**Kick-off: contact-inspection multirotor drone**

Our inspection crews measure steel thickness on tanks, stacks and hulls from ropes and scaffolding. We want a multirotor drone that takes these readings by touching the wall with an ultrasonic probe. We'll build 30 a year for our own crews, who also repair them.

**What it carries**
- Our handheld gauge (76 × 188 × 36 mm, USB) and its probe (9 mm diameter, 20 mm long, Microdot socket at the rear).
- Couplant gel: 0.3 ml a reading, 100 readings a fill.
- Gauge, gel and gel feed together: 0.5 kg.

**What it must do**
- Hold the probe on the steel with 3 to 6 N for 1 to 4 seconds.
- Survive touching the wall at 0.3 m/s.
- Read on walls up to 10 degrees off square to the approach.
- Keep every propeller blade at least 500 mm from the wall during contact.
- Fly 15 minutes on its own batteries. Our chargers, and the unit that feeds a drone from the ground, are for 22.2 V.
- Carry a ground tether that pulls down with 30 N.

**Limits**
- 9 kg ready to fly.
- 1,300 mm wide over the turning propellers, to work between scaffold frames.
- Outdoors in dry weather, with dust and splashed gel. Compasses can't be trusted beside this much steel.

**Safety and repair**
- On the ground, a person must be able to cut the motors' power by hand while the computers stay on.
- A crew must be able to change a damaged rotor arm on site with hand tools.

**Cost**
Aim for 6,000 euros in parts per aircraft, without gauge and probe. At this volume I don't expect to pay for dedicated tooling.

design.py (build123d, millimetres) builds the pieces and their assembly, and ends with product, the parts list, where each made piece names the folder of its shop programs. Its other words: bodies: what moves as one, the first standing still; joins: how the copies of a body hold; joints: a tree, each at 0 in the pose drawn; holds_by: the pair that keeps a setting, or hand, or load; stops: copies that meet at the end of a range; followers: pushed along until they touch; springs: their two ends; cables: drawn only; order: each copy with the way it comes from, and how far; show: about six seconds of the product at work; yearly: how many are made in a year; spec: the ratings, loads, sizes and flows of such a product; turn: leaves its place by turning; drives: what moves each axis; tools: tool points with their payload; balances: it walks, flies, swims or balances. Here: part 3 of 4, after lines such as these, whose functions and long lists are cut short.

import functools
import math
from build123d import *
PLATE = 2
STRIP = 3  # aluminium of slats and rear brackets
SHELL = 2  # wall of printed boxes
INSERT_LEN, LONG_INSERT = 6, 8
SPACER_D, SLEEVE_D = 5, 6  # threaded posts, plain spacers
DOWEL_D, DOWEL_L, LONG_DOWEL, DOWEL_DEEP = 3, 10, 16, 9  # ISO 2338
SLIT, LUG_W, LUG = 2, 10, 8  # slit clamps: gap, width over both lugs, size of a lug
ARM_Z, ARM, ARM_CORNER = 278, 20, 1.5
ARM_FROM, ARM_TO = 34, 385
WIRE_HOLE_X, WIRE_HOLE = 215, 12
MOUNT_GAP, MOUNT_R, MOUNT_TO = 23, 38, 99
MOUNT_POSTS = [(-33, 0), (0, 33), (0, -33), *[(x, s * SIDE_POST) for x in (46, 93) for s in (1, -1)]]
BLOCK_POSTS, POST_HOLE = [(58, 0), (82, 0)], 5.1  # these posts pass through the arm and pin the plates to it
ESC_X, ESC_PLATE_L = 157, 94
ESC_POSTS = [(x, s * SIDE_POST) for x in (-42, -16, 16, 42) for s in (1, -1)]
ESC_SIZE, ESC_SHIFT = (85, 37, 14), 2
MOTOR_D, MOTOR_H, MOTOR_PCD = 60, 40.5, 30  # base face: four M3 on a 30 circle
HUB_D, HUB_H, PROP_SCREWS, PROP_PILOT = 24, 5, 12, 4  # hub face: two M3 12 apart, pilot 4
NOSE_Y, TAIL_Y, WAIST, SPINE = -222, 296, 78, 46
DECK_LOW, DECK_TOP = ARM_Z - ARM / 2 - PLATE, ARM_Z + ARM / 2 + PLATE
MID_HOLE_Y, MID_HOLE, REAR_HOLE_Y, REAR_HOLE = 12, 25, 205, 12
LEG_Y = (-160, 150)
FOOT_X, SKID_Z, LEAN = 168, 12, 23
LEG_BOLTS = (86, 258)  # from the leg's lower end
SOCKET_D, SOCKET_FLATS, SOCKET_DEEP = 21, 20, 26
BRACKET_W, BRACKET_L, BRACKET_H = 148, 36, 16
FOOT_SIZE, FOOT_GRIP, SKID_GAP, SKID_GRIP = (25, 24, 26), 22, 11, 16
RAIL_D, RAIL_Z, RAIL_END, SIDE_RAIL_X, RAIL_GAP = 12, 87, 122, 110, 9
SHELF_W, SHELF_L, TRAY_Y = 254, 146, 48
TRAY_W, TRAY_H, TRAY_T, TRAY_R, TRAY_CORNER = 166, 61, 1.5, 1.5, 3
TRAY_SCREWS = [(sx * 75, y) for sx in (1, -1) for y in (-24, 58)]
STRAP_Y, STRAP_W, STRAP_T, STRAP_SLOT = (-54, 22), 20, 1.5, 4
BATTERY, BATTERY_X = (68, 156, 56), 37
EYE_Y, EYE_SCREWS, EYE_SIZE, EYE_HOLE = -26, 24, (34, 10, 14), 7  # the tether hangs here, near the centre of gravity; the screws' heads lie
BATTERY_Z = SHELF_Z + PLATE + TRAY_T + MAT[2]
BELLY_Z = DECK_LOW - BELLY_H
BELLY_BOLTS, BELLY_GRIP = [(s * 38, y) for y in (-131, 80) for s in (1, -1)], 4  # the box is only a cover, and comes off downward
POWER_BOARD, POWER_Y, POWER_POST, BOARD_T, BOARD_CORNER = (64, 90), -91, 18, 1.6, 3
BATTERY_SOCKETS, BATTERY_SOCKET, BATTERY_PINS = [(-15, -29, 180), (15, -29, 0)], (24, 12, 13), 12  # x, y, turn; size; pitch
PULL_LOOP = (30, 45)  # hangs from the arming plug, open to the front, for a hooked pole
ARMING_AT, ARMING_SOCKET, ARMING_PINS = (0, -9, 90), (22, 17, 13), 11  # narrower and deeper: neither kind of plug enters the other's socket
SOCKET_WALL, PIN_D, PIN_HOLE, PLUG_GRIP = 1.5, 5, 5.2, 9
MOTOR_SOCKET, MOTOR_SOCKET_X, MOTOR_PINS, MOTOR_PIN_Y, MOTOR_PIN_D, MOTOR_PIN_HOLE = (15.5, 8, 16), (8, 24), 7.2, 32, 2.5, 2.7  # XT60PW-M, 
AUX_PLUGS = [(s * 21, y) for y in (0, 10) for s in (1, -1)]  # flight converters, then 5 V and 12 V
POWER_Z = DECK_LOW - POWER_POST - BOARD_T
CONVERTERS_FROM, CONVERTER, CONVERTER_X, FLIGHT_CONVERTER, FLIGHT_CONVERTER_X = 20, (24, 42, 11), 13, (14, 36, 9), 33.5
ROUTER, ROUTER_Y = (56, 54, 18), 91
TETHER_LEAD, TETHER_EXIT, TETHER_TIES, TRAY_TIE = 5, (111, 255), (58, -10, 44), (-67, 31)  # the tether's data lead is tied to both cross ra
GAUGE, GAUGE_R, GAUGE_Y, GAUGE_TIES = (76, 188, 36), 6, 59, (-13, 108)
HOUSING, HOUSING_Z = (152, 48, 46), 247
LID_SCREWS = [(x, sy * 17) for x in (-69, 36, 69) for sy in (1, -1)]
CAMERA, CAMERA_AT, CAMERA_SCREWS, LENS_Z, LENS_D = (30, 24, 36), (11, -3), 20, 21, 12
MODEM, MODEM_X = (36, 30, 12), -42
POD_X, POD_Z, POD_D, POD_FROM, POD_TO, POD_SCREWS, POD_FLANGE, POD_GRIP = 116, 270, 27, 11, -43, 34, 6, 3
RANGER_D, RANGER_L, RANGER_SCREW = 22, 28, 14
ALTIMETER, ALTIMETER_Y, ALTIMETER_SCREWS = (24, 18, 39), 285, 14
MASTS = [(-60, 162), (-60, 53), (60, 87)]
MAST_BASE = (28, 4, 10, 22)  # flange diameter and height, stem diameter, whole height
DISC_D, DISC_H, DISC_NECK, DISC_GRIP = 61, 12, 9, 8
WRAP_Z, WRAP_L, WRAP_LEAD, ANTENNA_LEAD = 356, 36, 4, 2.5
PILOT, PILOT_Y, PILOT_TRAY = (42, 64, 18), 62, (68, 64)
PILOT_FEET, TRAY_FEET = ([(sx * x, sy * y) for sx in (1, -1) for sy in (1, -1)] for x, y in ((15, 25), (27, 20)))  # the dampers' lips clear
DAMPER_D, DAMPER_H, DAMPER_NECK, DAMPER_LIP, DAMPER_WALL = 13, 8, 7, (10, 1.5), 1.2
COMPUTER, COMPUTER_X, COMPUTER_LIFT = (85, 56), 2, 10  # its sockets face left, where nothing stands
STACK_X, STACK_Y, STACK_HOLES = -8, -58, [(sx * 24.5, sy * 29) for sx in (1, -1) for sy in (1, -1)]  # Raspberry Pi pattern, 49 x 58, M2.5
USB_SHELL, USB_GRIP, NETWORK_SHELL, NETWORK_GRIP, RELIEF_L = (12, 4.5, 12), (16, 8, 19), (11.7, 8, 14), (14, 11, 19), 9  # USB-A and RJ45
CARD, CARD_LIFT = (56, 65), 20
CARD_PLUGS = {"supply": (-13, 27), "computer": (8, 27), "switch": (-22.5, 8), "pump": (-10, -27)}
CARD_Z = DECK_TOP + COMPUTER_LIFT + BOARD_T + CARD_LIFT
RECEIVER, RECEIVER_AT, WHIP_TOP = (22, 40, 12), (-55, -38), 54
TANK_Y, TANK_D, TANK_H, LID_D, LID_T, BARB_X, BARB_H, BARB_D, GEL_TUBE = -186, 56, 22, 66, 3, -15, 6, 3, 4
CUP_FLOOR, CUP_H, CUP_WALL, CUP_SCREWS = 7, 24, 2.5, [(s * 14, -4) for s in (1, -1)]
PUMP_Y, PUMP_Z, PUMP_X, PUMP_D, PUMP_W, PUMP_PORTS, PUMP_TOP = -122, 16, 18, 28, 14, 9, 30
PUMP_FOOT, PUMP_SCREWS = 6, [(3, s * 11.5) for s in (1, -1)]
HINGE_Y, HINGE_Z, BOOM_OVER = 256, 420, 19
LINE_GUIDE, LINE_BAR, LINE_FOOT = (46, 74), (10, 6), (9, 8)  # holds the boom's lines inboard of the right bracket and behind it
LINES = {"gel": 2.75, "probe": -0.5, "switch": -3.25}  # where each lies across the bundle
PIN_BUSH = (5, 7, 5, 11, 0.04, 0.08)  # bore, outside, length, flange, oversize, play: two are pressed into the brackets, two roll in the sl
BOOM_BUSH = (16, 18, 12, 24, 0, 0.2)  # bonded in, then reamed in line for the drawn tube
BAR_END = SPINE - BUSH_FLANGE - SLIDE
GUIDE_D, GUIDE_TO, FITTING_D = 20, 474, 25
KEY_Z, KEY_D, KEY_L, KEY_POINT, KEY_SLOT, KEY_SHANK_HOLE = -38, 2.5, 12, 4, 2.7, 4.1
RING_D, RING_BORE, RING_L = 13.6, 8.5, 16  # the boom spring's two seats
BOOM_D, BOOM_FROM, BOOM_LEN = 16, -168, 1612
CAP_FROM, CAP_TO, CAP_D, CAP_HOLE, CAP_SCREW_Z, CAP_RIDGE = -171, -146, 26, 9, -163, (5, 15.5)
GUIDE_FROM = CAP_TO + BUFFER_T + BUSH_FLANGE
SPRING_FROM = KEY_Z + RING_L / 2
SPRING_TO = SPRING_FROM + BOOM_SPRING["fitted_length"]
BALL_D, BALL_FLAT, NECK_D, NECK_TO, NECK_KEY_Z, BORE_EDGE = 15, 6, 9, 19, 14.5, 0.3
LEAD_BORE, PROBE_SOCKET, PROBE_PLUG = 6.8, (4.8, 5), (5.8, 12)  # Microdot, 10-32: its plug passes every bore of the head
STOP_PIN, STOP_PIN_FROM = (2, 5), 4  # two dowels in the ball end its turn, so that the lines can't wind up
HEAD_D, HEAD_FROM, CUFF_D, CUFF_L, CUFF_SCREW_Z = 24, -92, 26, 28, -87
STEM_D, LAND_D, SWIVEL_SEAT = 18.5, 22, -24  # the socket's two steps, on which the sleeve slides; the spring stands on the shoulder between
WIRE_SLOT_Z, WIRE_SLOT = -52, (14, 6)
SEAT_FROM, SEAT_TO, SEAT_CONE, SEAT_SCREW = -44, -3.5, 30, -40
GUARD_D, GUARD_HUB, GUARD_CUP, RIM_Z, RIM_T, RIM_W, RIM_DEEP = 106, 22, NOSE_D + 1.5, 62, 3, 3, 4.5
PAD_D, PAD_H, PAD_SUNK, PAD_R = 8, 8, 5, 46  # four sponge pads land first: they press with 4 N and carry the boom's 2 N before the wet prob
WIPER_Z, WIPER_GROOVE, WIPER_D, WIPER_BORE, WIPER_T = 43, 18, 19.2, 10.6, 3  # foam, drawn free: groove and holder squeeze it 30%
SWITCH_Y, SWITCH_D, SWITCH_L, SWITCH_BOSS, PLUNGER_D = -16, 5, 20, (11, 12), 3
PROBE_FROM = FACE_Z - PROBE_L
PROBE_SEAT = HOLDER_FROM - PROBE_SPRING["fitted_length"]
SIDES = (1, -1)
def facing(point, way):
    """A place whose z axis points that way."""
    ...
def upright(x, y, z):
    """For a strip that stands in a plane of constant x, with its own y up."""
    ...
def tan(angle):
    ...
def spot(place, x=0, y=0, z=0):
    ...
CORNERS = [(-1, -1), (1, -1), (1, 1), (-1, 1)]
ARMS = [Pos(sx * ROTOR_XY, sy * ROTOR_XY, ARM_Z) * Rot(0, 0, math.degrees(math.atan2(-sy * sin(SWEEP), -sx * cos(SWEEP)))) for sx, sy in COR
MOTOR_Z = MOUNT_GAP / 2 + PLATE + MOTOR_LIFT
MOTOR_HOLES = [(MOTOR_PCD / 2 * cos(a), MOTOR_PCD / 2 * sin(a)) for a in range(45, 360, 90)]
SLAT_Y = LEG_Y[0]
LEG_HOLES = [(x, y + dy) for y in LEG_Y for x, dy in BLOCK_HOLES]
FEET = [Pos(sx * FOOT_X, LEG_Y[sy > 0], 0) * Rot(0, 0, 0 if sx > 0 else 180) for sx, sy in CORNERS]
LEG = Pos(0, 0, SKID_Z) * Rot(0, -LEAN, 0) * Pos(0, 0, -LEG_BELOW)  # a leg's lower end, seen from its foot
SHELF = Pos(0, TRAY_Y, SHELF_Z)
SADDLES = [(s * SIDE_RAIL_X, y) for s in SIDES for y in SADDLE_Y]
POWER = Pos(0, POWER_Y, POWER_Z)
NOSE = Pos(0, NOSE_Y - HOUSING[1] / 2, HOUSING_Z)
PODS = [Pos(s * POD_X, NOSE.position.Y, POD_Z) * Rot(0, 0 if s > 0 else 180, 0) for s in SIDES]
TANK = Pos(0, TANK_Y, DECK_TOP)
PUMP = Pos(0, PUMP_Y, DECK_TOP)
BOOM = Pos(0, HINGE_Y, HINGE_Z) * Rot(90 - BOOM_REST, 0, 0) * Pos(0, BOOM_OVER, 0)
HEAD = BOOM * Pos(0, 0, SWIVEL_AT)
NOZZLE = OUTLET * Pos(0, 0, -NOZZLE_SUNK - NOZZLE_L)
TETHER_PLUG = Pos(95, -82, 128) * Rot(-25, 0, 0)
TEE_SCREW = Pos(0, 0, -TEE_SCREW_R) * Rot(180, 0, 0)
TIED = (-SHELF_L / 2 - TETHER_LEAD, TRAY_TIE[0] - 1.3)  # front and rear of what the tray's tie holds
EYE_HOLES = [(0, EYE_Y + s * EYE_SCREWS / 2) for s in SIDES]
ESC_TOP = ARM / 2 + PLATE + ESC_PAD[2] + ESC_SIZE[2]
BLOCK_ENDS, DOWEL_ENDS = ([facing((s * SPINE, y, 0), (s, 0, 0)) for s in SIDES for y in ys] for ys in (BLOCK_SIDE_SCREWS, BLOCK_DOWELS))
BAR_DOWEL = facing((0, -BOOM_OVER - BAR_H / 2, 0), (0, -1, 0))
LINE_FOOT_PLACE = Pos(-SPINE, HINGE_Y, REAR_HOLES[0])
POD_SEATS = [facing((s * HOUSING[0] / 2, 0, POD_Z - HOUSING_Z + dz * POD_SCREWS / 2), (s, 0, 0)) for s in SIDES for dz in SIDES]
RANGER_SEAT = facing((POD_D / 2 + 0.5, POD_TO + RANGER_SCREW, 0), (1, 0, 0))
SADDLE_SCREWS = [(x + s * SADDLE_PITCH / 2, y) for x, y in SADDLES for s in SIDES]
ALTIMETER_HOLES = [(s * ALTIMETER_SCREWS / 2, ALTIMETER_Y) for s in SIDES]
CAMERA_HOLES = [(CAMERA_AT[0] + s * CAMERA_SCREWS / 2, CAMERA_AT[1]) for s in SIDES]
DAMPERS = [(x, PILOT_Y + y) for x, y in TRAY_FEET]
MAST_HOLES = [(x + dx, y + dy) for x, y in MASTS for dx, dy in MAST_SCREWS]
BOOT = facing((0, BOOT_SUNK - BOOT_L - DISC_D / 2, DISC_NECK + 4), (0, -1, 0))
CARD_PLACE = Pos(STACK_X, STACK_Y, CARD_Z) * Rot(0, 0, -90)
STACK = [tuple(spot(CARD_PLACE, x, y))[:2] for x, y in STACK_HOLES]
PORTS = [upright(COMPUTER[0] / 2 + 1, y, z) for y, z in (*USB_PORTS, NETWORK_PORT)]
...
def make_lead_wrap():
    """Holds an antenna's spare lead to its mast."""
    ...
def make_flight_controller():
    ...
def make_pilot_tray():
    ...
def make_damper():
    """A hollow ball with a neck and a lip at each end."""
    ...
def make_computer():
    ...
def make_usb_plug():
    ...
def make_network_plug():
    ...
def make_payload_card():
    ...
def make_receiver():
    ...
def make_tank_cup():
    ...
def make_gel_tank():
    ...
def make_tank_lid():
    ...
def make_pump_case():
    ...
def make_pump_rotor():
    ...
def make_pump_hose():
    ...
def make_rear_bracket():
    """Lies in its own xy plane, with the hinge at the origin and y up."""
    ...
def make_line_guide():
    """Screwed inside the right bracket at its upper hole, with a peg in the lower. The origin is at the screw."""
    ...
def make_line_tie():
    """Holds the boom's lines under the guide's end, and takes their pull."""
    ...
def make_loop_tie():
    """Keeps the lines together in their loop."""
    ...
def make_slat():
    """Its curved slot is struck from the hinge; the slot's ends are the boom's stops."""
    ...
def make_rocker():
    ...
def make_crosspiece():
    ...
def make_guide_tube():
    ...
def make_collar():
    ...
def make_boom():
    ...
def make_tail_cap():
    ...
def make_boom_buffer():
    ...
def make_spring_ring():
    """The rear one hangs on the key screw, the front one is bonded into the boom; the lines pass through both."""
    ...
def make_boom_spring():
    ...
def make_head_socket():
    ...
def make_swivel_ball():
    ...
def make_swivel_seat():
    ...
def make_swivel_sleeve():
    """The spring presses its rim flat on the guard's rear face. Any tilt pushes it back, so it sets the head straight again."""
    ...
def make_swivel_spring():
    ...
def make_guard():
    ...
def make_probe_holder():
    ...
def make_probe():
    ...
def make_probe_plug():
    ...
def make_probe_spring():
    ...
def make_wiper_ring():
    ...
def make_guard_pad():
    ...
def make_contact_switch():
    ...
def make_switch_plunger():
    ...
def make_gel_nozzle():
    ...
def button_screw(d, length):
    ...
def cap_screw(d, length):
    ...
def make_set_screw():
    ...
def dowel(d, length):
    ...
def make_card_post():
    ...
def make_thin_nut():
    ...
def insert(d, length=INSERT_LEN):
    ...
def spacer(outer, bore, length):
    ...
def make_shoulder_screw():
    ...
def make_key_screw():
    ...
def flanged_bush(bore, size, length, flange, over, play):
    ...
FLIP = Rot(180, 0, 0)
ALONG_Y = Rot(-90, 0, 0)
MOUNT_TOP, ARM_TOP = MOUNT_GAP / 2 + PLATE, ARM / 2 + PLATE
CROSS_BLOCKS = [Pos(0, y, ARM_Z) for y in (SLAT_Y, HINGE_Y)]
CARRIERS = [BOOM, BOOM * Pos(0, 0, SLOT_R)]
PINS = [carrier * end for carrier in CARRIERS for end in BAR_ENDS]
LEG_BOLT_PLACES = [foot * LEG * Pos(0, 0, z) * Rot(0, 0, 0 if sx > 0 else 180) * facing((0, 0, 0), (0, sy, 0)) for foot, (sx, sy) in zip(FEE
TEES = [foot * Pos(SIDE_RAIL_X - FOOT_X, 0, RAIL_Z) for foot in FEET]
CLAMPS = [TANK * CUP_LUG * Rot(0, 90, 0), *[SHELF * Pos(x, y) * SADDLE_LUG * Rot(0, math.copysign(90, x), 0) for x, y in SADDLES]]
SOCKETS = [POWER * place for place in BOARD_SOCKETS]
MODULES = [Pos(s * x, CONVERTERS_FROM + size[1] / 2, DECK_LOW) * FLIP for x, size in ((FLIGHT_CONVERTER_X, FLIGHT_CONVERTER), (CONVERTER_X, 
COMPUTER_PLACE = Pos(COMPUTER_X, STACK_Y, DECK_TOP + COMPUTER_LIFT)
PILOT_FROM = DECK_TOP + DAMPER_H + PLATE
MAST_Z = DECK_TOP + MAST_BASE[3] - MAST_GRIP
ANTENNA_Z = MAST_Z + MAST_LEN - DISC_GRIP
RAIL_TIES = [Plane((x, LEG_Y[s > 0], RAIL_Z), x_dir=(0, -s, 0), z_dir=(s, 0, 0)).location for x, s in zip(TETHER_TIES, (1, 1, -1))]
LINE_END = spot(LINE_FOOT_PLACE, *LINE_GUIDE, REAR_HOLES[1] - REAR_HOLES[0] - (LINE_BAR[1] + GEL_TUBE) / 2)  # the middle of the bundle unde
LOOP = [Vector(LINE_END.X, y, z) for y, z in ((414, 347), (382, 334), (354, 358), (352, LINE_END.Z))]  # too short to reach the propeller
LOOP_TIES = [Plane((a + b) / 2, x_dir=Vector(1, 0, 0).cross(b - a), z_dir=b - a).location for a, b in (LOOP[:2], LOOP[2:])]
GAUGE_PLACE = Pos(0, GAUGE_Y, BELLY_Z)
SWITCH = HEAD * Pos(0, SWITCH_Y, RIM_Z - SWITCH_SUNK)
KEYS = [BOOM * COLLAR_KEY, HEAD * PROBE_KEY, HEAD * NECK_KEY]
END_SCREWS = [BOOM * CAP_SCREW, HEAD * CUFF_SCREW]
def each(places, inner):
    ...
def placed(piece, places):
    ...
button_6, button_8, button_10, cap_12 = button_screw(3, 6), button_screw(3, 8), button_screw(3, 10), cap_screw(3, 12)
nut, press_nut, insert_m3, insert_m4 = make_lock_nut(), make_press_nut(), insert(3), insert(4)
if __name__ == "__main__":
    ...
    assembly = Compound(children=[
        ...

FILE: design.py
        *placed(make_controller_tie(), each(ARMS, [upright(ESC_X, 0, (ESC_TOP - ARM_TOP) / 2)])),  # Controller tie

        *placed(make_leg_bracket(), [Pos(0, y, DECK_LOW) for y in LEG_Y]),  # Leg bracket
        *placed(button_screw(3, 25), under(LEG_HOLES, DECK_LOW - BRACKET_H)),  # Bracket screw
        *placed(make_leg(), each(FEET, [LEG])),  # Leg
        *placed(make_leg_plug(), each(FEET, [LEG * Pos(0, 0, z) for z in LEG_BOLTS])),  # Leg plug
        *placed(button_screw(3, 25), each(LEG_BOLT_PLACES, [Pos(0, 0, SOCKET_FLATS / 2)])),  # Leg bolt
        *placed(nut, each(LEG_BOLT_PLACES, [Pos(0, 0, -SOCKET_FLATS / 2) * FLIP])),  # Leg nut
        *placed(make_foot_a(), FEET[1::2]),  # Foot A
        *placed(make_foot_b(), FEET[0::2]),  # Foot B
        *placed(make_skid(), [Pos(s * FOOT_X, LEG_Y[0] + SKID_GAP, SKID_Z) * ALONG_Y for s in (-1, 1)]),  # Skid
        *placed(make_rail_tee_a(), TEES[1::2]),  # Rail tee A
        *placed(make_rail_tee_b(), TEES[0::2]),  # Rail tee B
        *placed(make_cross_rail(), [Pos(-RAIL_END, y, RAIL_Z) * Rot(0, 90, 0) for y in LEG_Y]),  # Cross rail
        *placed(insert_m3, each(TEES, [TEE_SCREW])),  # Tee insert
        *placed(cap_12, each(TEES, [TEE_SCREW])),  # Tee screw
        *placed(make_side_rail(), [Pos(s * SIDE_RAIL_X, LEG_Y[0] + RAIL_GAP, RAIL_Z) * ALONG_Y for s in (-1, 1)]),  # Side rail
        SHELF * make_shelf(),  # Shelf-1
        *placed(make_saddle(), each([SHELF], on(SADDLES, 0))),  # Saddle
        *placed(insert_m3, each([SHELF], on(SADDLE_SCREWS, 0))),  # Saddle insert
        *placed(button_8, each([SHELF], on(SADDLE_SCREWS, PLATE))),  # Saddle screw
        SHELF * Pos(0, 0, PLATE) * make_battery_tray(),  # Battery tray-1
        *placed(button_10, each([SHELF], on(TRAY_SCREWS, PLATE + TRAY_T))),  # Tray screw
        *placed(nut, each([SHELF], under(TRAY_SCREWS, 0))),  # Tray nut
        SHELF * Pos(0, EYE_Y) * Rot(0, 0, 90) * make_tether_eye(),  # Tether eye-1
        *placed(insert_m3, each([SHELF], on(EYE_HOLES, 0))),  # Eye insert
        *placed(button_10, each([SHELF], on(EYE_HOLES, PLATE + TRAY_T))),  # Eye screw
        SHELF * Pos(0, 0, PLATE + TRAY_T) * make_battery_mat(),  # Battery mat-1
        Pos(-BATTERY_X, TRAY_Y, BATTERY_Z) * make_battery(),  # Right battery-1
        Pos(BATTERY_X, TRAY_Y, BATTERY_Z) * make_battery(),  # Left battery-1
        *placed(make_battery_strap(), [SHELF * Pos(0, y) for y in STRAP_Y]),  # Battery strap

        Pos(0, 0, BELLY_Z) * make_belly_box(),  # Belly box-1
        *placed(button_8, under(BELLY_BOLTS, DECK_LOW - BELLY_GRIP)),  # Belly screw
        POWER * make_power_board(),  # Power board-1
        *placed(spacer(SPACER_D, 3, POWER_POST), on(BOARD_POSTS, POWER_Z + BOARD_T)),  # Board post
        *placed(button_8, on(BOARD_POSTS, DECK_LOW + PLATE) + under(BOARD_POSTS, POWER_Z)),  # Board screw
        *placed(make_power_socket(), SOCKETS[:2]),  # Power socket
        *placed(make_battery_plug(), each(SOCKETS[:2], [Pos(0, 0, -BATTERY_SOCKET[2])])),  # Battery plug
        SOCKETS[2] * make_arming_socket(),  # Arming socket-1
        SOCKETS[2] * Pos(0, 0, -ARMING_SOCKET[2]) * make_arming_plug(),  # Arming plug-1
        Plane(spot(SOCKETS[2], z=-ARMING_SOCKET[2] - PLUG_GRIP - 3.55 - PULL_LOOP[1] / 2), x_dir=(1, 0, 0), z_dir=(0, 1, 0)).location * make_pull_loop(),  # Pull loop-1
        *placed(make_motor_socket(), each([POWER], MOTOR_SOCKETS)),  # Motor socket
        *placed(make_motor_plug(), each(each([POWER], MOTOR_SOCKETS), [MOTOR_MOUTH])),  # Motor plug
        TETHER_PLUG * make_tether_plug(),  # Tether plug-1
        SHELF * Pos((TRAY_W - TRAY_T) / 2, sum(TIED) / 2, PLATE + TRAY_TIE[1]) * Rot(0, 0, 180) * make_tether_tie(),  # Tether tie-1
        *placed(make_rail_tie(), RAIL_TIES),  # Rail tie
        *placed(make_flight_converter(), MODULES[:2]),  # Flight converter
        MODULES[2] * make_converter(),  # Converter 5 V-1
        MODULES[3] * make_converter(),  # Converter 12 V-1
        Pos(0, ROUTER_Y, DECK_LOW) * FLIP * make_router(),  # Router-1
        GAUGE_PLACE * make_gauge(),  # Gauge-1
        *placed(make_gauge_grip(), each([GAUGE_PLACE], GRIP_SEATS)),  # Gauge grip
        *placed(make_gauge_tie(), [Plane((0, y, BELLY_Z + (SHELL - GAUGE[2]) / 2), x_dir=(0, 0, 1), z_dir=(0, 1, 0)).location for y in GAUGE_TIES]),  # Gauge tie

        NOSE * make_front_housing(),  # Front housing-1
        *placed(insert_m3, each([NOSE], under(LID_SCREWS, 0) + POD_SEATS)),  # Housing insert
        NOSE * Pos(0, 0, -PLATE) * make_housing_lid(),  # Housing lid-1
        *placed(button_8, each([NOSE], under(LID_SCREWS + CAMERA_HOLES, -PLATE))),  # Lid screw
        NOSE * Pos(*CAMERA_AT) * make_camera(),  # Camera-1
        NOSE * Pos(MODEM_X, 0) * make_modem(),  # Modem-1
        *placed(make_range_pod(), PODS),  # Range pod
        *placed(make_rangefinder(), PODS),  # Rangefinder
        *placed(button_8, each([NOSE], each(POD_SEATS, [Pos(0, 0, POD_GRIP)])) + each(PODS, [RANGER_SEAT])),  # Pod screw
        Pos(0, ALTIMETER_Y, DECK_LOW) * make_altimeter(),  # Altimeter-1
        *placed(button_8, on(ALTIMETER_HOLES, DECK_LOW + PLATE)),  # Altimeter screw

        *placed(make_mast_base(), on(MASTS, DECK_TOP)),  # Mast base
        *placed(make_mast(), on(MASTS, MAST_Z)),  # Mast
        *placed(make_lead_wrap(), each(on(MASTS, WRAP_Z), [Rot(0, 0, -90)])),  # Lead wrap
        *placed(make_antenna(), on(MASTS, ANTENNA_Z)),  # Antenna
        *placed(make_antenna_boot(), on(MASTS, ANTENNA_Z)),  # Antenna boot

        *placed(press_nut, under(MAST_HOLES + PUMP_HOLES, DECK_TOP - PLATE)),  # Deck nut
        *placed(button_8, on(MAST_HOLES, DECK_TOP + MAST_BASE[1]) + under(CUP_HOLES, DECK_TOP - PLATE)),  # Deck screw
        *placed(button_10, on(PUMP_HOLES, DECK_TOP + PUMP_FOOT)),  # Pump screw
        *placed(make_damper(), on(DAMPERS, DECK_TOP + DAMPER_H / 2)),  # Damper
        Pos(0, PILOT_Y, PILOT_FROM - PLATE) * make_pilot_tray(),  # Pilot tray-1
        *placed(button_6, each([Pos(0, PILOT_Y)], under(PILOT_FEET, PILOT_FROM - PLATE))),  # Pilot screw
        Pos(0, PILOT_Y, PILOT_FROM) * make_flight_controller(),  # Flight controller-1
        *placed(spacer(SPACER_D, 2.5, COMPUTER_LIFT), on(STACK, DECK_TOP)),  # Computer spacer
        COMPUTER_PLACE * make_computer(),  # Computer-1
        *placed(make_usb_plug(), each([COMPUTER_PLACE], PORTS[:-1])),  # USB plug
        COMPUTER_PLACE * PORTS[-1] * make_network_plug(),  # Network plug-1
        *placed(button_screw(2.5, 6), under(STACK, DECK_TOP - PLATE)),  # Computer screw
        *placed(make_card_post(), on(STACK, CARD_Z - CARD_LIFT)),  # Card post
        CARD_PLACE * make_payload_card(),  # Payload card-1
        *placed(button_screw(2.5, 6), on(STACK, CARD_Z + BOARD_T)),  # Card screw
        Pos(*RECEIVER_AT, DECK_TOP) * make_receiver(),  # Receiver-1
        TANK * make_tank_cup(),  # Tank cup-1
        *placed(insert_m3, under(CUP_HOLES, DECK_TOP)),  # Cup insert
        TANK * Pos(0, 0, CUP_FLOOR) * make_gel_tank(),  # Gel tank-1
        TANK * Pos(0, 0, CUP_FLOOR + TANK_H) * make_tank_lid(),  # Tank lid-1
        PUMP * make_pump_case(),  # Pump case-1
        PUMP * make_pump_rotor(),  # Pump rotor-1
        PUMP * make_pump_hose(),  # Pump hose-1

        *placed(make_slat(), [upright(x, SLAT_Y, ARM_Z) for x in (SPINE, -SPINE - STRIP)]),  # Slat
        *placed(make_rear_bracket(), [upright(x, HINGE_Y, HINGE_Z) for x in (SPINE, -SPINE - STRIP)]),  # Rear bracket
        *placed(insert_m4, each(CROSS_BLOCKS, BLOCK_ENDS)),  # Block insert
        *placed(button_screw(4, 10), each(each(CROSS_BLOCKS, BLOCK_ENDS), [Pos(0, 0, STRIP)])),  # Strip screw
        *placed(dowel(DOWEL_D, DOWEL_L), each(each(CROSS_BLOCKS, DOWEL_ENDS), [Pos(0, 0, STRIP - DOWEL_L)])),  # Strip dowel
        *placed(flanged_bush(*PIN_BUSH), each(PINS, [Pos(0, 0, SPINE - BAR_END) * FLIP])),  # Pin bush
        *placed(make_shoulder_screw(), PINS),  # Shoulder screw
        *placed(insert(4, LONG_INSERT), PINS),  # Pin insert
        LINE_FOOT_PLACE * make_line_guide(),  # Line guide-1
        LINE_FOOT_PLACE * Rot(0, -90, 0) * insert_m4,  # Line insert-1
        LINE_FOOT_PLACE * Rot(0, -90, 0) * Pos(0, 0, STRIP) * button_screw(4, 10),  # Line screw-1
        Plane(LINE_END + (0, 0, LINE_BAR[1] / 2), x_dir=(0, 0, 1), z_dir=(0, 1, 0)).location * make_line_tie(),  # Line tie-1
        *placed(make_loop_tie(), LOOP_TIES),  # Loop tie
        CARRIERS[0] * make_rocker(),  # Rocker-1
        CARRIERS[1] * make_crosspiece(),  # Crosspiece-1
        BOOM * Pos(0, 0, GUIDE_FROM) * make_guide_tube(),  # Guide tube-1
        *placed(dowel(DOWEL_D, LONG_DOWEL), each(CARRIERS, [BAR_DOWEL * FLIP])),  # Guide dowel
        *placed(flanged_bush(*BOOM_BUSH), [BOOM * Pos(0, 0, GUIDE_FROM) * FLIP, BOOM * Pos(0, 0, GUIDE_TO)]),  # Boom bush
        BOOM * make_collar(),  # Collar-1
        *placed(insert_m4, KEYS),  # Key insert
        *placed(make_key_screw(), KEYS),  # Key screw
        BOOM * Pos(0, 0, BOOM_FROM) * make_boom(),  # Boom-1
        BOOM * make_tail_cap(),  # Tail cap-1
        BOOM * Pos(0, 0, CAP_TO) * make_boom_buffer(),  # Boom buffer-1
        *placed(insert_m3, END_SCREWS),  # End insert
        *placed(cap_screw(3, 8), END_SCREWS),  # End screw
        *placed(make_spring_ring(), [BOOM * Pos(0, 0, z) for z in (KEY_Z, SPRING_TO + RING_L / 2)]),  # Spring ring
        BOOM * Pos(0, 0, SPRING_FROM) * make_boom_spring(),  # Boom spring-1

        HEAD * make_head_socket(),  # Head socket-1
        *placed(cap_screw(3, 16), each(CLAMPS, [Pos(0, 0, LUG_W / 2)])),  # Clamp screw
        *placed(nut, each(CLAMPS, [Pos(0, 0, -LUG_W / 2) * FLIP])),  # Clamp nut
        HEAD * make_swivel_ball(),  # Swivel ball-1
        *placed(dowel(*STOP_PIN), each([HEAD], STOP_PINS)),  # Stop pin
        HEAD * make_swivel_seat(),  # Swivel seat-1
        HEAD * facing((0, 0.35 - BALL_D / 2, SEAT_SCREW), (0, -1, 0)) * insert(3, 3),  # Seat insert-1
        HEAD * SEAT_HEAD * button_8,  # Seat screw-1
        HEAD * Pos(0, 0, SWIVEL_SEAT) * make_swivel_spring(),  # Swivel spring-1
        HEAD * make_swivel_sleeve(),  # Swivel sleeve-1
        HEAD * make_guard(),  # Guard-1
        *placed(make_guard_pad(), each([HEAD], on(PADS, RIM_Z - PAD_SUNK))),  # Guard pad
        HEAD * Pos(0, 0, WIPER_Z) * make_wiper_ring(),  # Wiper ring-1
        HEAD * Pos(0, 0, PROBE_SEAT) * make_probe_spring(),  # Probe spring-1
        HEAD * make_probe_holder(),  # Probe holder-1
        HEAD * Pos(0, 0, PROBE_FROM) * make_probe(),  # Probe-1
        HEAD * Pos(0, 0, PROBE_FROM) * make_probe_plug(),  # Probe plug-1
        HEAD * PROBE_SCREW * make_set_screw(),  # Probe screw-1
        HEAD * Pos(0, SWITCH_Y, RIM_Z) * insert(SWITCH_D, LONG_INSERT),  # Switch insert-1
        SWITCH * make_contact_switch(),  # Contact switch-1
        SWITCH * make_switch_plunger(),  # Switch plunger-1
        HEAD * Pos(0, SWITCH_Y, RIM_Z - SWITCH_BOSS[1]) * FLIP * make_thin_nut(),  # Switch nut-1
        HEAD * NOZZLE * make_gel_nozzle(),  # Gel nozzle-1
    ])


# ======== Pieces
CARBON, NYLON, YELLOW, BLACK, BRIGHT = "#2b2c2e plastic", "#38393b plastic", "#efd817 plastic", "black plastic", "#d2d4d6 anodised"
DARK_TUBE = "#2b2c2e anodised"
LAMINATE, TUBING, LIGHT_TUBING, PRINTED = "phenolic laminate", "aluminium 6061-T6", "carbon fibre", "PA12"


def made(name, material, finish):
    return {name: {"folder": name.lower().replace(" ", "_"), "material": material, "finish": finish}}


def bought(what, material, finish, grams, threads=None, **more):
    return {"bought": what, "material": material, "finish": finish, "grams": grams, **({"threads": threads} if threads else {}), **more}


def tapped(points, z0, z1, d=3, pitch=0.5, male=False):
    return [{"male": male, "d": d, "pitch": pitch, "from": [x, y, z0], "to": [x, y, z1]} for x, y in points]


def standard(what, finish, *names):
    return {name: {"bought": what, "finish": finish} for name in names}


AXIS = [(0, 0)]
MOTOR = "brushless outrunner motor 5218, 330 KV, 25.2 V, 30 A steady, 38 A peak, propeller pilot 4"
PUMP_UNIT = "peristaltic pump with gear motor 50:1, 12 V 3 W, 100 rpm, 0.15 ml a turn, 2 bar, with unions for 4 mm tube"
GAUGE_UNIT = "handheld ultrasonic thickness gauge, 2.5 to 60 mm, USB 5 V, with rubber grips"
TANK_UNIT = "jar 50 ml with vented screw lid and dip tube"
SWITCH_UNIT = "sealed plunger switch M5 x 20, closes at 0.5 of 3 mm travel, 24 V 0.1 A"
BATTERY_UNIT = "lithium polymer battery 6S 22.2 V 10 Ah 25 C, with 150 A fuse, protection board and thermistor"
ANTENNA_UNIT = "satellite antenna and compass, 61 mm disc, 5 V"
PLUG_RATING = "2-pole keyed, 5 mm contacts, 120 A, 180 A peak"
PIECES = {
    **made("Lower plate", LAMINATE, CARBON), **made("Upper plate", LAMINATE, CARBON), **made("Pilot tray", LAMINATE, CARBON), **made("Motor plate", "aluminium 6061-T6", DARK_TUBE),
    **made("Controller plate", LAMINATE, CARBON), **made("Shelf", LAMINATE, CARBON), **made("Housing lid", LAMINATE, CARBON),
    **made("Arm", LIGHT_TUBING, CARBON), **made("Leg", LIGHT_TUBING, CARBON), **made("Skid", LIGHT_TUBING, CARBON), **made("Cross rail", LIGHT_TUBING, CARBON),
    **made("Side rail", LIGHT_TUBING, CARBON), **made("Guide tube", TUBING, DARK_TUBE), **made("Boom", TUBING, DARK_TUBE), **made("Leg plug", PRINTED, BLACK),
    **made("Arm plug", PRINTED, BLACK), **made("Line guide", PRINTED, BLACK), **made("Tether eye", PRINTED, BLACK),
    **made("Cross block", PRINTED, BLACK), **made("Motor block", PRINTED, BLACK), **made("Leg bracket", PRINTED, BLACK), **made("Saddle", PRINTED, BLACK),
    **made("Foot A", PRINTED, NYLON), **made("Foot B", PRINTED, NYLON), **made("Rail tee A", PRINTED, NYLON), **made("Rail tee B", PRINTED, NYLON),
    **made("Belly box", PRINTED, BLACK), **made("Front housing", PRINTED, NYLON), **made("Range pod", PRINTED, BLACK), **made("Tank cup", PRINTED, BLACK),
    **made("Rocker", PRINTED, NYLON), **made("Crosspiece", PRINTED, NYLON), **made("Tail cap", PRINTED, BLACK), **made("Spring ring", PRINTED, BLACK),
    **made("Collar", PRINTED, YELLOW), **made("Head socket", PRINTED, YELLOW), **made("Guard", PRINTED, YELLOW),
    **made("Slat", "aluminium 6061-T6", "#cbc6c0 anodised"), **made("Rear bracket", "aluminium 6061-T6", "#8c8c88 anodised"),
    **made("Propeller washer", "aluminium 6061-T6", "black anodised"), **made("Battery tray", "aluminium 5052-H32", "#343733 paint"),
    **made("Mast base", "aluminium 6061-T6", BRIGHT), **made("Swivel ball", "aluminium 6061-T6", "grey anodised"),
    **made("Swivel seat", "acetal (POM)", "white plastic"), **made("Swivel sleeve", "acetal (POM)", YELLOW), **made("Probe holder", "aluminium 6061-T6", "#e2c61c anodised"),
    **made("Gel nozzle", "stainless steel 304", "stainless steel"),
    **made("Boom spring", "stainless steel 304", "stainless steel"), **made("Swivel spring", "stainless steel 304", "stainless steel"),
    **made("Probe spring", "stainless steel 304", "stainless steel"),
    **made("Controller pad", "foam", "black foam"), **made("Battery mat", "foam", "black foam"), **made("Wiper ring", "foam", "black foam"), **made("Guard pad", "foam", "#efd817 foam"),
    **made("Boom buffer", "rubber EPDM", "black rubber"),
    **made("Power board", "FR4", "black plastic"), **made("Payload card", "FR4", "green plastic"),

    # Every screw that has no lock nut goes in with a medium thread locker
    **standard("ISO7380 M3x6", "stainless steel", "Pilot screw"), **standard("INSERT M3x3", "brass", "Seat insert"),
    **standard("ISO7380 M3x8", "stainless steel", "Mount screw", "Controller screw", "Board screw", "Lid screw", "Pod screw", "Altimeter screw", "Deck screw", "Seat screw",
               "Saddle screw", "Frame screw", "Belly screw"),
    **standard("ISO7380 M3x10", "stainless steel", "Tray screw", "Eye screw", "Pump screw"), **standard("ISO7380 M3x25", "stainless steel", "Leg bolt", "Bracket screw"),
    **standard("ISO7380 M4x10", "stainless steel", "Strip screw"), **standard("ISO7380 M4x10", "blackened steel", "Line screw"),
    **standard("ISO7380 M2.5x6", "stainless steel", "Card screw", "Computer screw"),
    **standard("ISO4762 M3x12", "blackened steel", "Motor screw", "Propeller screw"), **standard("ISO4762 M3x16", "blackened steel", "Clamp screw"),
    **standard("ISO4762 M3x30", "stainless steel", "Frame bolt"), **standard("ISO4762 M3x8", "blackened steel", "End screw"),
    **standard("ISO4762 M3x12", "stainless steel", "Tee screw"), **standard("ISO4026 M3x5", "stainless steel", "Probe screw"),
    **standard("ISO10511 M3", "zinc steel", "Leg nut", "Tray nut", "Clamp nut"), **standard("CLINCH M3", "zinc steel", "Frame nut", "Deck nut"),
    **standard("INSERT M3x6", "brass", "Tee insert", "Saddle insert", "Eye insert", "Housing insert", "Cup insert", "End insert"),
    **standard("INSERT M4x6", "brass", "Block insert", "Key insert", "Line insert"), **standard("INSERT M4x8", "brass", "Pin insert"),
    **standard("INSERT M5x8", "brass", "Switch insert"), **standard("ISO4035 M5", "stainless steel", "Switch nut"), **standard("ISO2338 2x5", "stainless steel", "Stop pin"),
    **standard("ISO2338 3x10", "stainless steel", "Strip dowel"), **standard("ISO2338 3x16", "stainless steel", "Guide dowel"),
    "Mast": bought("antenna mast, pultruded carbon rod 4 x 160", "carbon fibre", CARBON, 3.1),
    "Frame spacer": bought("aluminium round spacer M3 x 20, threaded, outside 5", "aluminium", "black anodised", 0.75, tapped(AXIS, 0, ARM)),
    "Board post": bought("aluminium round spacer M3 x 18, threaded, outside 5", "aluminium", BRIGHT, 0.68, tapped(AXIS, 0, POWER_POST)),
    "Motor spacer": bought("aluminium round spacer M3 x 5, plain, outside 6", "aluminium", "black anodised", 0.27),
    "Computer spacer": bought("aluminium round spacer M2.5 x 10, threaded, outside 5", "aluminium", BRIGHT, 0.42, tapped(AXIS, 0, COMPUTER_LIFT, 2.5, 0.45)),
    "Mount post": bought("aluminium round spacer M3 x 23, threaded, outside 5", "aluminium", BRIGHT, 0.85, tapped(AXIS, 0, MOUNT_GAP)),
    "Controller post": bought("aluminium round spacer M3 x 20, threaded, outside 5", "aluminium", BRIGHT, 0.75, tapped(AXIS, 0, ARM)),
    "Card post": bought("male-female hexagon standoff M2.5 x 20 + 6, 5 across flats, brass", "brass", "brass", 3.6,
                        tapped(AXIS, CARD_LIFT, CARD_LIFT - 6, 2.5, 0.45) + tapped(AXIS, 0, -6, 2.5, 0.45, True)),
    "Shoulder screw": bought("shoulder screw 5 x 6, M4, 12.9", "alloy steel 12.9", "blackened steel", 3.4, tapped(AXIS, -2, -8, 4, 0.7, True)),
    "Key screw": bought("low-head guide screw M4 x 12 with 2.5 mm dog point", "stainless steel", "blackened steel", 1.3, tapped(AXIS, 0, KEY_POINT + 0.4 - KEY_L, 4, 0.7, True)),
    "Pin bush": bought("flanged plain bush 5 x 7 x 5, flange 11, plastic", "filled pa6 with solid lubricant", "dark grey plastic", 0.22),
    "Boom bush": bought("flanged plain bush 16 x 18 x 12, flange 24, plastic", "filled pa6 with solid lubricant", "white plastic", 1.22),
    "Large grommet": bought("rubber grommet for a 25 mm hole, 25 x 19, 2 mm panel", "rubber", "black rubber", 2.99, flexible=True),
    "Small grommet": bought("rubber grommet for a 12 mm hole, 12 x 8, 2 mm panel", "rubber", "black rubber", 0.95, flexible=True),
    "Arm grommet": bought("rubber grommet for a 12 mm hole, 12 x 8, 1 mm panel", "rubber", "black rubber", 0.87, flexible=True),
    "Controller tie": bought("cable tie 3.6 x 200, nylon, 180 N", "pa66", BLACK, 0.9, flexible=True),
    "Gauge tie": bought("releasable cable tie 3.6 x 300, nylon, 180 N", "pa66", BLACK, 1.38, flexible=True),
    **{name: bought("cable tie 3.6 x 140, nylon, 180 N", "pa66", BLACK, 0.71, flexible=True) for name in ("Tether tie", "Rail tie", "Line tie", "Loop tie")},
    "Pull loop": bought("cable tie 3.6 x 200, red nylon, 180 N", "pa66", "red plastic", 0.9, flexible=True),
    "Battery strap": bought("hook-and-loop battery strap 20 x 500", "webbing", "black fabric", 12, flexible=True),
    "Lead wrap": bought("rubber cable clip sleeve for a 4 mm rod", "rubber", "black rubber", 2.5),
    "Damper": bought("hollow ball damper 13 x 8 for 7 mm holes in 2 mm plates, silicone 30 Shore A, 0.8 N/mm", "silicone", "grey rubber", 0.8, flexible=True),

    "Motor base": bought(MOTOR, "aluminium 7075", BRIGHT, 36, tapped(MOTOR_HOLES, 0, 6)),
    "Motor stator": bought(MOTOR, "silicon steel, 0.2 mm laminations", "grey steel", 90),
    "Motor windings": bought(MOTOR, "copper", "copper", 51),
    "Motor bearing": bought(MOTOR, "bearing steel", "steel", 2.4),
    "Motor bell": bought(MOTOR, "aluminium and steel", BRIGHT, 26, tapped(pair(PROP_SCREWS), MOTOR_H, MOTOR_H - 7)),
    "Motor ring": bought(MOTOR, "steel", "black paint", 42),
    "Motor magnets": bought(MOTOR, "neodymium", "nickel", 38),
    "Motor collar": bought(MOTOR, "steel", "steel", 0.9),
    "Propeller CCW": bought("carbon propeller 18 x 6.1 inch, counter-clockwise", "carbon fibre", "#24282c plastic", 35),
    "Propeller CW": bought("carbon propeller 18 x 6.1 inch, clockwise", "carbon fibre", "#24282c plastic", 35),
    "Speed controller": bought("brushless speed controller 6S 25.2 V 55 A, finned case, with leads and telemetry", "aluminium", "black anodised", 70),
    "Right battery": bought(BATTERY_UNIT, "lithium polymer", "#8a7624 plastic", 1220),
    "Left battery": bought(BATTERY_UNIT, "lithium polymer", "#7a262b plastic", 1220),
    "Power socket": bought("board power socket, 21 x 9 key, " + PLUG_RATING, "pa66 and brass", BLACK, 8),
    "Battery plug": bought("battery plug, 21 x 9 key, " + PLUG_RATING, "pa66 and brass", BLACK, 9),
    "Arming socket": bought("board arming socket, 19 x 14 key, " + PLUG_RATING, "pa66 and brass", "red plastic", 9),
    "Arming plug": bought("arming plug with anti-spark bridge, 19 x 14 key, " + PLUG_RATING, "pa66 and brass", "red plastic", 12),
    "Motor socket": bought("XT60 connector for 22.2 V DC, board side, lying, 2-pole keyed, 60 A", "pa66 and brass", "yellow plastic", 4),
    "Motor plug": bought("XT60 connector for 22.2 V DC, cable side, 2-pole keyed, 60 A", "pa66 and brass", "yellow plastic", 3),
    "USB plug": bought("USB plug, USB-A, moulded on its cable, 2 A", "pvc and steel", BLACK, 5),
    "Network plug": bought("network plug RJ45, moulded on its cable", "pvc", "grey plastic", 4),
    "Tether plug": bought("sealed network cable plug for the tether, with a locking sleeve", "pa66 and brass", BLACK, 14),
    "Flight converter": bought("step-down converter module 25.2 V to 5 V 3 A", "aluminium", "black anodised", 9),
    "Converter 12 V": bought("step-down converter module 25.2 V to 12 V 2 A", "aluminium", "black anodised", 20),
    "Converter 5 V": bought("step-down converter module 25.2 V to 5 V 6 A", "aluminium", "blue anodised", 20),
    "Router": bought("wireless router module, USB 5 V 2 W", "abs", "white plastic", 38),
    "Modem": bought("cellular modem module, USB 5 V 2 W", "abs", "grey plastic", 18),
    "Receiver": bought("radio control receiver 2.4 GHz with aerial, 5 V 0.5 W", "abs", BLACK, 16),
    "Gauge": bought(GAUGE_UNIT, "abs", "#77787a plastic", 290),
    "Gauge grip": bought(GAUGE_UNIT, "tpe", "#d8621e plastic", 8),
    "Camera": bought("HD camera module, USB 5 V 1 W", "aluminium", "black anodised", 35, tapped(pair(CAMERA_SCREWS), 0, 7)),
    "Rangefinder": bought("laser rangefinder 0.1 to 12 m, 5 V 0.5 W", "aluminium", "black anodised", 15,
                          [{"male": False, "d": 3, "pitch": 0.5, "from": [RANGER_D / 2, POD_TO + RANGER_SCREW, 0], "to": list(spot(RANGER_SEAT, z=-9))}]),
    "Altimeter": bought("laser height sensor 40 m, 5 V 0.7 W", "abs", BLACK, 22, tapped(pair(ALTIMETER_SCREWS), 0, -7)),
    "Antenna": bought(ANTENNA_UNIT, "abs", "white plastic", 36),
    "Antenna boot": bought(ANTENNA_UNIT, "tpe", "black rubber", 0.3),
    "Flight controller": bought("flight controller with three inertial units and two supply inputs, 5 V 4 W", "aluminium", "#85878a anodised", 110, tapped(PILOT_FEET, 0, 6)),
    "Computer": bought("single-board computer 85 x 56 with heat sink, conformally coated, 5 V 6 W", "FR4", "#4a5148 plastic", 55),
    "Gel tank": bought(TANK_UNIT, "pp", "grey plastic", 6),
    "Tank lid": bought(TANK_UNIT, "pp", "white plastic", 10),
    "Pump case": bought(PUMP_UNIT, "pa66 and steel", BLACK, 42),
    "Pump rotor": bought(PUMP_UNIT, "acetal and steel", "white plastic", 2),
    "Pump hose": bought(PUMP_UNIT, "silicone", "white rubber", 0.6),
    "Probe": bought("ultrasonic contact probe 5 MHz, 9 mm, with a Microdot socket at its rear", "stainless steel", "blackened steel", 8,
                    tapped(AXIS, 0, -PROBE_SOCKET[1], PROBE_SOCKET[0], 0.8, True)),
    "Probe plug": bought("Microdot plug on the probe's coaxial cable", "brass", "nickel", 1.4, tapped(AXIS, 0, -PROBE_SOCKET[1] - 1, PROBE_SOCKET[0], 0.8)),
    "Contact switch": bought(SWITCH_UNIT, "stainless steel", "blackened steel", 2, tapped(AXIS, 0, -SWITCH_L, SWITCH_D, 0.8, True)),
    "Switch plunger": bought(SWITCH_UNIT, "stainless steel", "stainless steel", 0.6),
}


# ======== Cables and hoses
def cable(d, finish, *corners, bend=3):
    """Straight runs from corner to corner, with a radius of so many diameters at each. A corner is (x, y, z) on the frame, or (x, y, z, body)."""
    points, bodies = [Vector(*c[:3]) for c in corners], [c[3] if len(c) > 3 else "frame" for c in corners]
    ways = [(b - a).normalized() for a, b in zip(points, points[1:])]
    marks = [(bodies[0], points[0], ways[0])]
    for k in range(1, len(points) - 1):
        room = [(points[k] - points[n]).length * (0.95 if n in (0, len(points) - 1) else 0.49) for n in (k - 1, k + 1)]
        reach = min(max(bend * d * tan(ways[k - 1].get_angle(ways[k]) / 2), d), *room)
        marks += [(bodies[k], points[k] - ways[k - 1] * reach, ways[k - 1]), (bodies[k], points[k] + ways[k] * reach, ways[k])]
    marks.append((bodies[-1], points[-1], ways[-1]))
    return {"d": d, "finish": finish, "through": [[body, [round(v, 2) for v in point], [round(v, 3) for v in way]] for body, point, way in marks]}


def via(place, points, body="frame"):
    return [(*spot(place, *point), body) for point in points]


def mid_hole(dx, dy, low, high):
    """Up through the large grommet."""
    return [(dx, MID_HOLE_Y + dy, low), (dx, MID_HOLE_Y + dy, high)]


RED, DARK = "red rubber", "black rubber"
POWER_TOP, CARD_TOP, MODULE_Z = POWER_Z + BOARD_T + 1.2, CARD_Z + BOARD_T + 1.2, DECK_LOW - 6
HEADER_Y, HEADER_Z = STACK_Y + COMPUTER[1] / 2 - 1, DECK_TOP + COMPUTER_LIFT + 7
PILOT_FRONT, PILOT_REAR, PILOT_Z = PILOT_Y - PILOT[1] / 2, PILOT_Y + PILOT[1] / 2, PILOT_FROM + 9
GAUGE_Z, ON_DECK = BELLY_Z - GAUGE[2] / 2, DECK_TOP + 4.5
LOW_RUN, MID_RUN, HIGH_RUN = ARM_Z - 6, ARM_Z + 1.5, ARM_Z + 6.5  # between the plates: motor leads, USB leads, signal leads


def card_plug(name, w=0):
    x, y = CARD_PLUGS[name]
    return tuple(spot(CARD_PLACE, x + w * (name != "switch"), y + w * (name == "switch"), CARD_TOP - CARD_Z))


def arm_cables(k):
    """The supply pair is threaded through the arm bare, and gets its plug on the bench."""
    (sx, sy), arm, z = CORNERS[k], ARMS[k], ESC_TOP - 6
    outer, inner = (ESC_X + ESC_SHIFT + s * ESC_SIZE[0] / 2 for s in (-1, 1))
    lines = [cable(3, DARK, *via(arm, [(outer, w, z), (outer - 8, w, z), (outer - 24, w, MOUNT_TOP + 4.5), (52, w, MOUNT_TOP + 4.5), (38, w, MOTOR_Z + 6), (26.6, w, MOTOR_Z + 6)]),
                   bend=5) for w in (-3.2, 0, 3.2)]
    for pole, finish in zip(SIDES, (DARK, RED)):
        w, plug = pole * sy, spot(POWER * MOTOR_SOCKETS[k] * MOTOR_MOUTH, pole * MOTOR_PINS / 2, 0, -PLUG_GRIP)
        inside = via(arm, [(inner, 2 * w, z), (WIRE_HOLE_X, 2 * w, z), (WIRE_HOLE_X, 2 * w, -2), (WIRE_HOLE_X + 40, 5.2 * w, -2), (ARM_TO + 12, 5.2 * w, -2)])
        lines.append(cable(3.5, finish, *inside, (plug.X, (-66, 44)[sy > 0], LOW_RUN), (plug.X, plug.Y + 16, LOW_RUN), (plug.X, plug.Y + 16, plug.Z), tuple(plug)))
    dx, up = sx * (2.5 + 1.5 * sy), PILOT_Z + 4.5 - 2.5 * sy
    inside = via(arm, [(inner, 0, z + 3), (WIRE_HOLE_X + 2.7, 0, z + 3), (WIRE_HOLE_X + 2.7, 0, 2.5), (WIRE_HOLE_X + 40, 5, 4), (ARM_TO + 8, 5, 4)])
    return lines + [cable(1.8, "orange rubber", *inside, (dx, sy * 66, HIGH_RUN), *mid_hole(dx, 5.5 * sy, HIGH_RUN, up), (dx, PILOT_FRONT, up))]


def battery_leads(side):
    front, z, plug = TRAY_Y - BATTERY[1] / 2, BATTERY_Z + BATTERY[2] - 7, POWER_Z - BATTERY_SOCKET[2] - PLUG_GRIP
    x, y = side * BATTERY_SOCKETS[1][0], POWER_Y + BATTERY_SOCKETS[1][1]
    plus, minus = x - side * BATTERY_PINS / 2, x + side * BATTERY_PINS / 2
    slack = [(side * 34, -172, z + 2), (side * 30, -160, 190)] if side > 0 else [(side * 28, -128, z)]
    return [cable(5, RED, (side * (BATTERY_X - 6), front, z), *slack, (plus, y, plug - 18), (plus, y, plug), bend=4),
            cable(5, DARK, (side * (BATTERY_X + 6), front, z), (side * (BATTERY_X + 6), front - 28, z), (minus, y, plug - 26), (minus, y, plug), bend=6)]


def tether_lead():
    """From the router, along the rear cross rail, under the shelf, once round the front cross rail, and up the tray's front edge."""
    (y, z), beside = TETHER_EXIT, (RAIL_D + TETHER_LEAD) / 2
    rear, front, edge = LEG_Y[1] - beside, LEG_Y[0] + beside, ((TRAY_W - TRAY_T) / 2, TRAY_Y - (SHELF_L + TETHER_LEAD) / 2)
    return cable(TETHER_LEAD, DARK, (ROUTER[0] / 2, y, z), (60, y, z), (82, 136, 170), (80, rear, RAIL_Z), (-32, rear, RAIL_Z), (-20, 100, 68), (-10, 62, 60), (-5, 8, 57),
                 (-2, -45, 77), (-6, -130, 75), (-4, -182, 68), (2, -184, 108), (6, front - 2, 110), (28, front, RAIL_Z), (68, front, RAIL_Z), (edge[0], -80, 90), (*edge, 104),
                 (*edge, 158), *via(TETHER_PLUG, [(0, 0, 32), (0, 0, 0)]))


def converter_leads(k, dx, *onward):
    """Two-core: from its own fuse into the converter, and from there up through the large grommet."""
    (x, y), at, size = AUX_PLUGS[k], MODULES[k].position, (FLIGHT_CONVERTER, CONVERTER)[k // 2]
    side, low, out = math.copysign((39.5, 36.5)[k // 2], x), BELLY_Z + 11, math.copysign((14, 8)[k // 2], x)
    return [cable(2.5, RED, (x, POWER_Y + y, POWER_TOP), (side, POWER_Y + y, POWER_TOP + 1), (side, 4, low + 3 * (k // 2)), (at.X, at.Y - 8, low), (at.X, at.Y - 8, DECK_LOW - size[2])),
            cable(2.5, RED, *([(at.X, CONVERTERS_FROM, MODULE_Z), (at.X, 8, MODULE_Z)], [(out, CONVERTERS_FROM, MODULE_Z)])[k // 2], (out, 3, MODULE_Z), (out, 4, LOW_RUN + 1),
                  *mid_hole(dx, 1, HIGH_RUN, onward[0][2]), *onward)]


def antenna_lead(x, y, *onward):
    rim, mast = ANTENNA_Z + DISC_NECK + 4, y - WRAP_LEAD
    return cable(ANTENNA_LEAD, DARK, (x, y + BOOT.position.Y, rim), (x, y - DISC_D / 2 - 13, rim), (x, y - DISC_D / 2 - 6, rim - 19), (x, mast, rim - 32),
                 (x, mast, DECK_TOP + 44), *onward)


def tail_loop(x, y, across):
    """Out of the boom's tail, round the loop, under the guide, and forward past the right bracket."""
    return [*via(BOOM, [(x, y, CAP_FROM - 14 - y), (across - 1, -48, CAP_FROM - 12)], "boom"),
            *[(p.X + across, p.Y, p.Z) for p in (*LOOP, LINE_END - (0, 20, 0), Vector(-30, 236, 388), Vector(-34, 220, 370))]]


def to_computer(port, dy, z=MID_RUN):
    """Round the left edge of the plates to a plug on the computer."""
    end = spot(COMPUTER_PLACE * PORTS[port], z=USB_GRIP[2] + RELIEF_L)
    x = end.X + 10 + 4 * (port % 2)
    return [(x, end.Y + dy, z), (x, end.Y, end.Z), tuple(end)]


# Rails. 22.2 V, 59 A in hover and 152 A peak: two fused packs, charged alike, in parallel on the power board. The arming plug joins them to the motor rail
#   and is the stop: pulled, it leaves the four 55 A controllers dead and the avionics live. In flight the radio's motor cut acts through the flight controller.
# A ground tether serves instead of the packs: its step-down unit takes their place in the tray and their two sockets. Both are left out
# The tether hangs on the eye under the shelf. The lead that is tied along the rails carries only its data, to the router.
# 22.2 V goes to four converters, each behind its own fuse: 2 A for each flight converter, 3 A for the 5 V and 3 A for the 12 V converter.
# 5 V, 3 A, twice: the flight controller's two inputs (antennas, receiver, altimeter, rangefinders). Either carries it alone, and no payload hangs on them.
# 5 V, 6 A: computer (gauge, camera, modem and router on its four USB sockets). 12 V, 2 A: payload card and pump.
# Each motor has three phase wires from its controller. Each controller has a signal lead from the flight controller, on which it reports volts and amperes.
# There are no brakes, encoders or fans. The payload card pulses the pump and reads the contact switch. The probe's coaxial cable goes to the gauge.
# Gel: thin couplant, 0.4 Pa s at most, in polyurethane tube 4 x 2.5. At 40 rpm the pump gives a 0.3 ml dose in 3 s, against 1.2 bar.
NOSE_Y_MID, LID_Z = NOSE.position.Y, DECK_TOP + CUP_FLOOR + TANK_H + LID_T + BARB_H
RANGER_REAR = NOSE_Y_MID + POD_TO + RANGER_L
PUMP_IN, PUMP_OUT = [(x, PUMP_Y + y) for x, y in PUMP_HOSE_ENDS[::-1]]
NETWORK_END = spot(COMPUTER_PLACE * PORTS[-1], z=NETWORK_GRIP[2] + RELIEF_L)
CABLES = [
    # Motors, packs and tether
    *[line for k in range(4) for line in arm_cables(k)],
    *battery_leads(1), *battery_leads(-1), tether_lead(),
    # The converters: two to the flight controller, one to the computer and one to the card
    *[line for k, s in enumerate(SIDES) for line in converter_leads(k, s * 7, (s * 12, PILOT_FRONT, PILOT_Z - 4))],
    *converter_leads(2, 3.8, (3.8, HEADER_Y, HEADER_Z)),
    *converter_leads(3, -3.8, (34, -6, CARD_TOP + 3), (34, card_plug("supply")[1], CARD_TOP + 1), card_plug("supply")),
    # USB leads of camera, modem, router and gauge
    cable(3, DARK, (1.8, NOSE_Y_MID + CAMERA_AT[1] + CAMERA[1] / 2, MID_RUN), (1.8, -76, MID_RUN), *to_computer(0, 0)),

    cable(2.5, DARK, (MODEM_X + 12, NOSE_Y_MID, HOUSING_Z + MODEM[2]), (MODEM_X + 12, NOSE_Y_MID, MID_RUN), (-1.6, NOSE_Y, MID_RUN), (-1.6, -71, MID_RUN), *to_computer(1, 5)),
    cable(2.5, DARK, (3.5, ROUTER_Y - ROUTER[1] / 2, MODULE_Z - 9), (3.5, -7, MODULE_Z - 9), (3.5, -7, MID_RUN), (40, STACK_Y, MID_RUN), *to_computer(2, 0)),
    cable(2.5, DARK, (12, GAUGE_Y - GAUGE[1] / 2, GAUGE_Z), (12, STACK_Y + 4, GAUGE_Z), *to_computer(3, 4, GAUGE_Z + 10)),
    # Rangefinders, altimeter, antennas, receiver and the computer's network socket to the flight controller
    cable(3, DARK, (POD_X, RANGER_REAR, POD_Z), (POD_X, -220, POD_Z), (108, -206, 296), (66, -204, 308), (56, -120, ON_DECK), (54, 10, ON_DECK), (48, 37, PILOT_Z - 4),
          (PILOT[0] / 2, 37, PILOT_Z - 4)),
    cable(3, DARK, (-POD_X, RANGER_REAR, POD_Z), (-POD_X, -220, POD_Z), (-96, -191, LOW_RUN + 1), (0, -191, LOW_RUN + 1), *mid_hole(0, -2, LOW_RUN + 1, PILOT_Z - 1),
          (0, PILOT_FRONT, PILOT_Z - 1)),
    cable(3, DARK, (2, ALTIMETER_Y - ALTIMETER[1] / 2, 246), (2, REAR_HOLE_Y, 246), (2, REAR_HOLE_Y, PILOT_Z), (2, PILOT_REAR, PILOT_Z)),
    antenna_lead(*MASTS[0], (-50, 138, PILOT_Z), (-12, 114, PILOT_Z), (-12, PILOT_REAR, PILOT_Z)),
    antenna_lead(*MASTS[1], (-46, 45, PILOT_Z), (-PILOT[0] / 2, 45, PILOT_Z)),
    antenna_lead(*MASTS[2], (46, 79, PILOT_Z), (PILOT[0] / 2, 79, PILOT_Z)),
    cable(2, DARK, (RECEIVER_AT[0], RECEIVER_AT[1] + RECEIVER[1] / 2, DECK_TOP + 7), (RECEIVER_AT[0], 12, DECK_TOP + 7), (-40, 37, PILOT_Z - 4), (-PILOT[0] / 2, 37, PILOT_Z - 4)),
    cable(2.5, "grey rubber", (17, PILOT_FRONT, PILOT_Z), (17, 14, PILOT_Z), (WAIST, 14, PILOT_Z), tuple(NETWORK_END + (10, 0, 0)), tuple(NETWORK_END)),
    # The card's serial lead, and the pump's two wires
    cable(2, "grey rubber", card_plug("computer"), (40, card_plug("computer")[1], CARD_TOP), (40, -20, CARD_TOP - 3), (11, -20, HEADER_Z), (11, HEADER_Y, HEADER_Z)),
    *[cable(1.5, finish, card_plug("pump", w), (w - 47, card_plug("pump", w)[1], CARD_TOP), (w - 47, -100, CARD_TOP - 6), (-30, PUMP_Y, DECK_TOP + PUMP_Z - 3 * w),
            (PUMP_X - 34, PUMP_Y, DECK_TOP + PUMP_Z - 3 * w))
      for w, finish in ((-1, RED), (1, DARK))],
    # Gel from tank to pump; then the lines in the boom: gel, the probe's coaxial cable, and the switch's two wires
    cable(GEL_TUBE, "white rubber", (BARB_X, TANK_Y, LID_Z), (BARB_X, TANK_Y, 374), (38, TANK_Y - 6, 374), (38, TANK_Y - 2, 338), (*PUMP_IN, 338),
          (*PUMP_IN, DECK_TOP + PUMP_TOP), bend=5),
    cable(GEL_TUBE, "#b8a888 rubber", *via(HEAD * NOZZLE, [(0, 0, 0), (0, 0, -18)], "probe"),
          *via(HEAD, [(24, 0, WIRE_SLOT_Z + 16), (3, 0, WIRE_SLOT_Z - 7), (1.6, -0.6, HEAD_FROM - 10)], "boom"), *tail_loop(1.6, -0.6, LINES["gel"]),
          (-28, 224, ON_DECK), (40, 224, ON_DECK), (40, -94, ON_DECK), (40, -94, 335), (*PUMP_OUT, 335), (*PUMP_OUT, DECK_TOP + PUMP_TOP)),
    cable(2.5, DARK, *via(HEAD, [(0, 0, PROBE_FROM - PROBE_PLUG[1])], "probe"), *via(HEAD, [(0, 0, NECK_KEY_Z)], "head"),
          *via(HEAD, [(0, 0, SEAT_FROM - 4), (-0.9, 2.3, HEAD_FROM + 10)], "boom"), *tail_loop(-0.9, 2.3, LINES["probe"]),
          (-33, 214, 330), (-2, REAR_HOLE_Y, 312), (-2, REAR_HOLE_Y, GAUGE_Z), (0, GAUGE_Y + GAUGE[1] / 2 + 10, GAUGE_Z), bend=5),
    *[cable(1.5, finish, *via(SWITCH, [(w, 0, -SWITCH_L), (w, 0, -SWITCH_L - 10), (w - 2, -5, -46)], "head"),
            *via(HEAD, [(w - 8, -21, WIRE_SLOT_Z + 26), (-19, w - 9, WIRE_SLOT_Z + 7), (-14, w, WIRE_SLOT_Z + 1), (-3, w, WIRE_SLOT_Z - 5), (-2.2, w - 1, HEAD_FROM)], "boom"),
            *tail_loop(-2.2, w - 1, LINES["switch"] + w), (w - 39, 220, ON_DECK), (w - 40, w - 12, ON_DECK), (w - 24, w - 14, CARD_TOP), (card_plug("switch", w)[0], w - 16, CARD_TOP),
            card_plug("switch", w), bend=6) for w, finish in ((-0.8, RED), (0.8, DARK))],
]


# ======== Joins and order of assembly
ABOVE, BELOW, AHEAD, BEHIND, LEFT, RIGHT = (0, 0, 1), (0, 0, -1), (0, -1, 0), (0, 1, 0), (1, 0, 0), (-1, 0, 0)
POSTS_A_MOUNT, POSTS_A_CONTROLLER = len(MOUNT_POSTS + BLOCK_POSTS), len(ESC_POSTS) + 1


def copies(name, count, lot=0):
    """The lot'th run of so many copies of a piece."""
    return [f"{name}-{lot * count + n + 1}" for n in range(count)]


def heading(place, way=ABOVE):
    return [round(v, 4) for v in spot(place, *way) - place.position]


def put(what, way=None, travel=30, **more):
    return {"put": [what] if isinstance(what, str) else what, **({"from": list(way), "travel": travel} if way else {}), **more}


def group(name, *steps):
    return {"group": name, "steps": list(steps)}


def joined(how, hosts, guests):
    """Each guest to its host; one host may take them all."""
    return [[guest, host, how] for guest, host in zip(guests, [hosts] * len(guests) if isinstance(hosts, str) else hosts)]


def rotor_parts(k):
    return [f"Motor {part}-{k + 1}" for part in ("bell", "ring", "magnets", "collar")]


def propeller(k):
    return f"Propeller {('CCW', 'CW')[k % 2]}-{k // 2 + 1}"
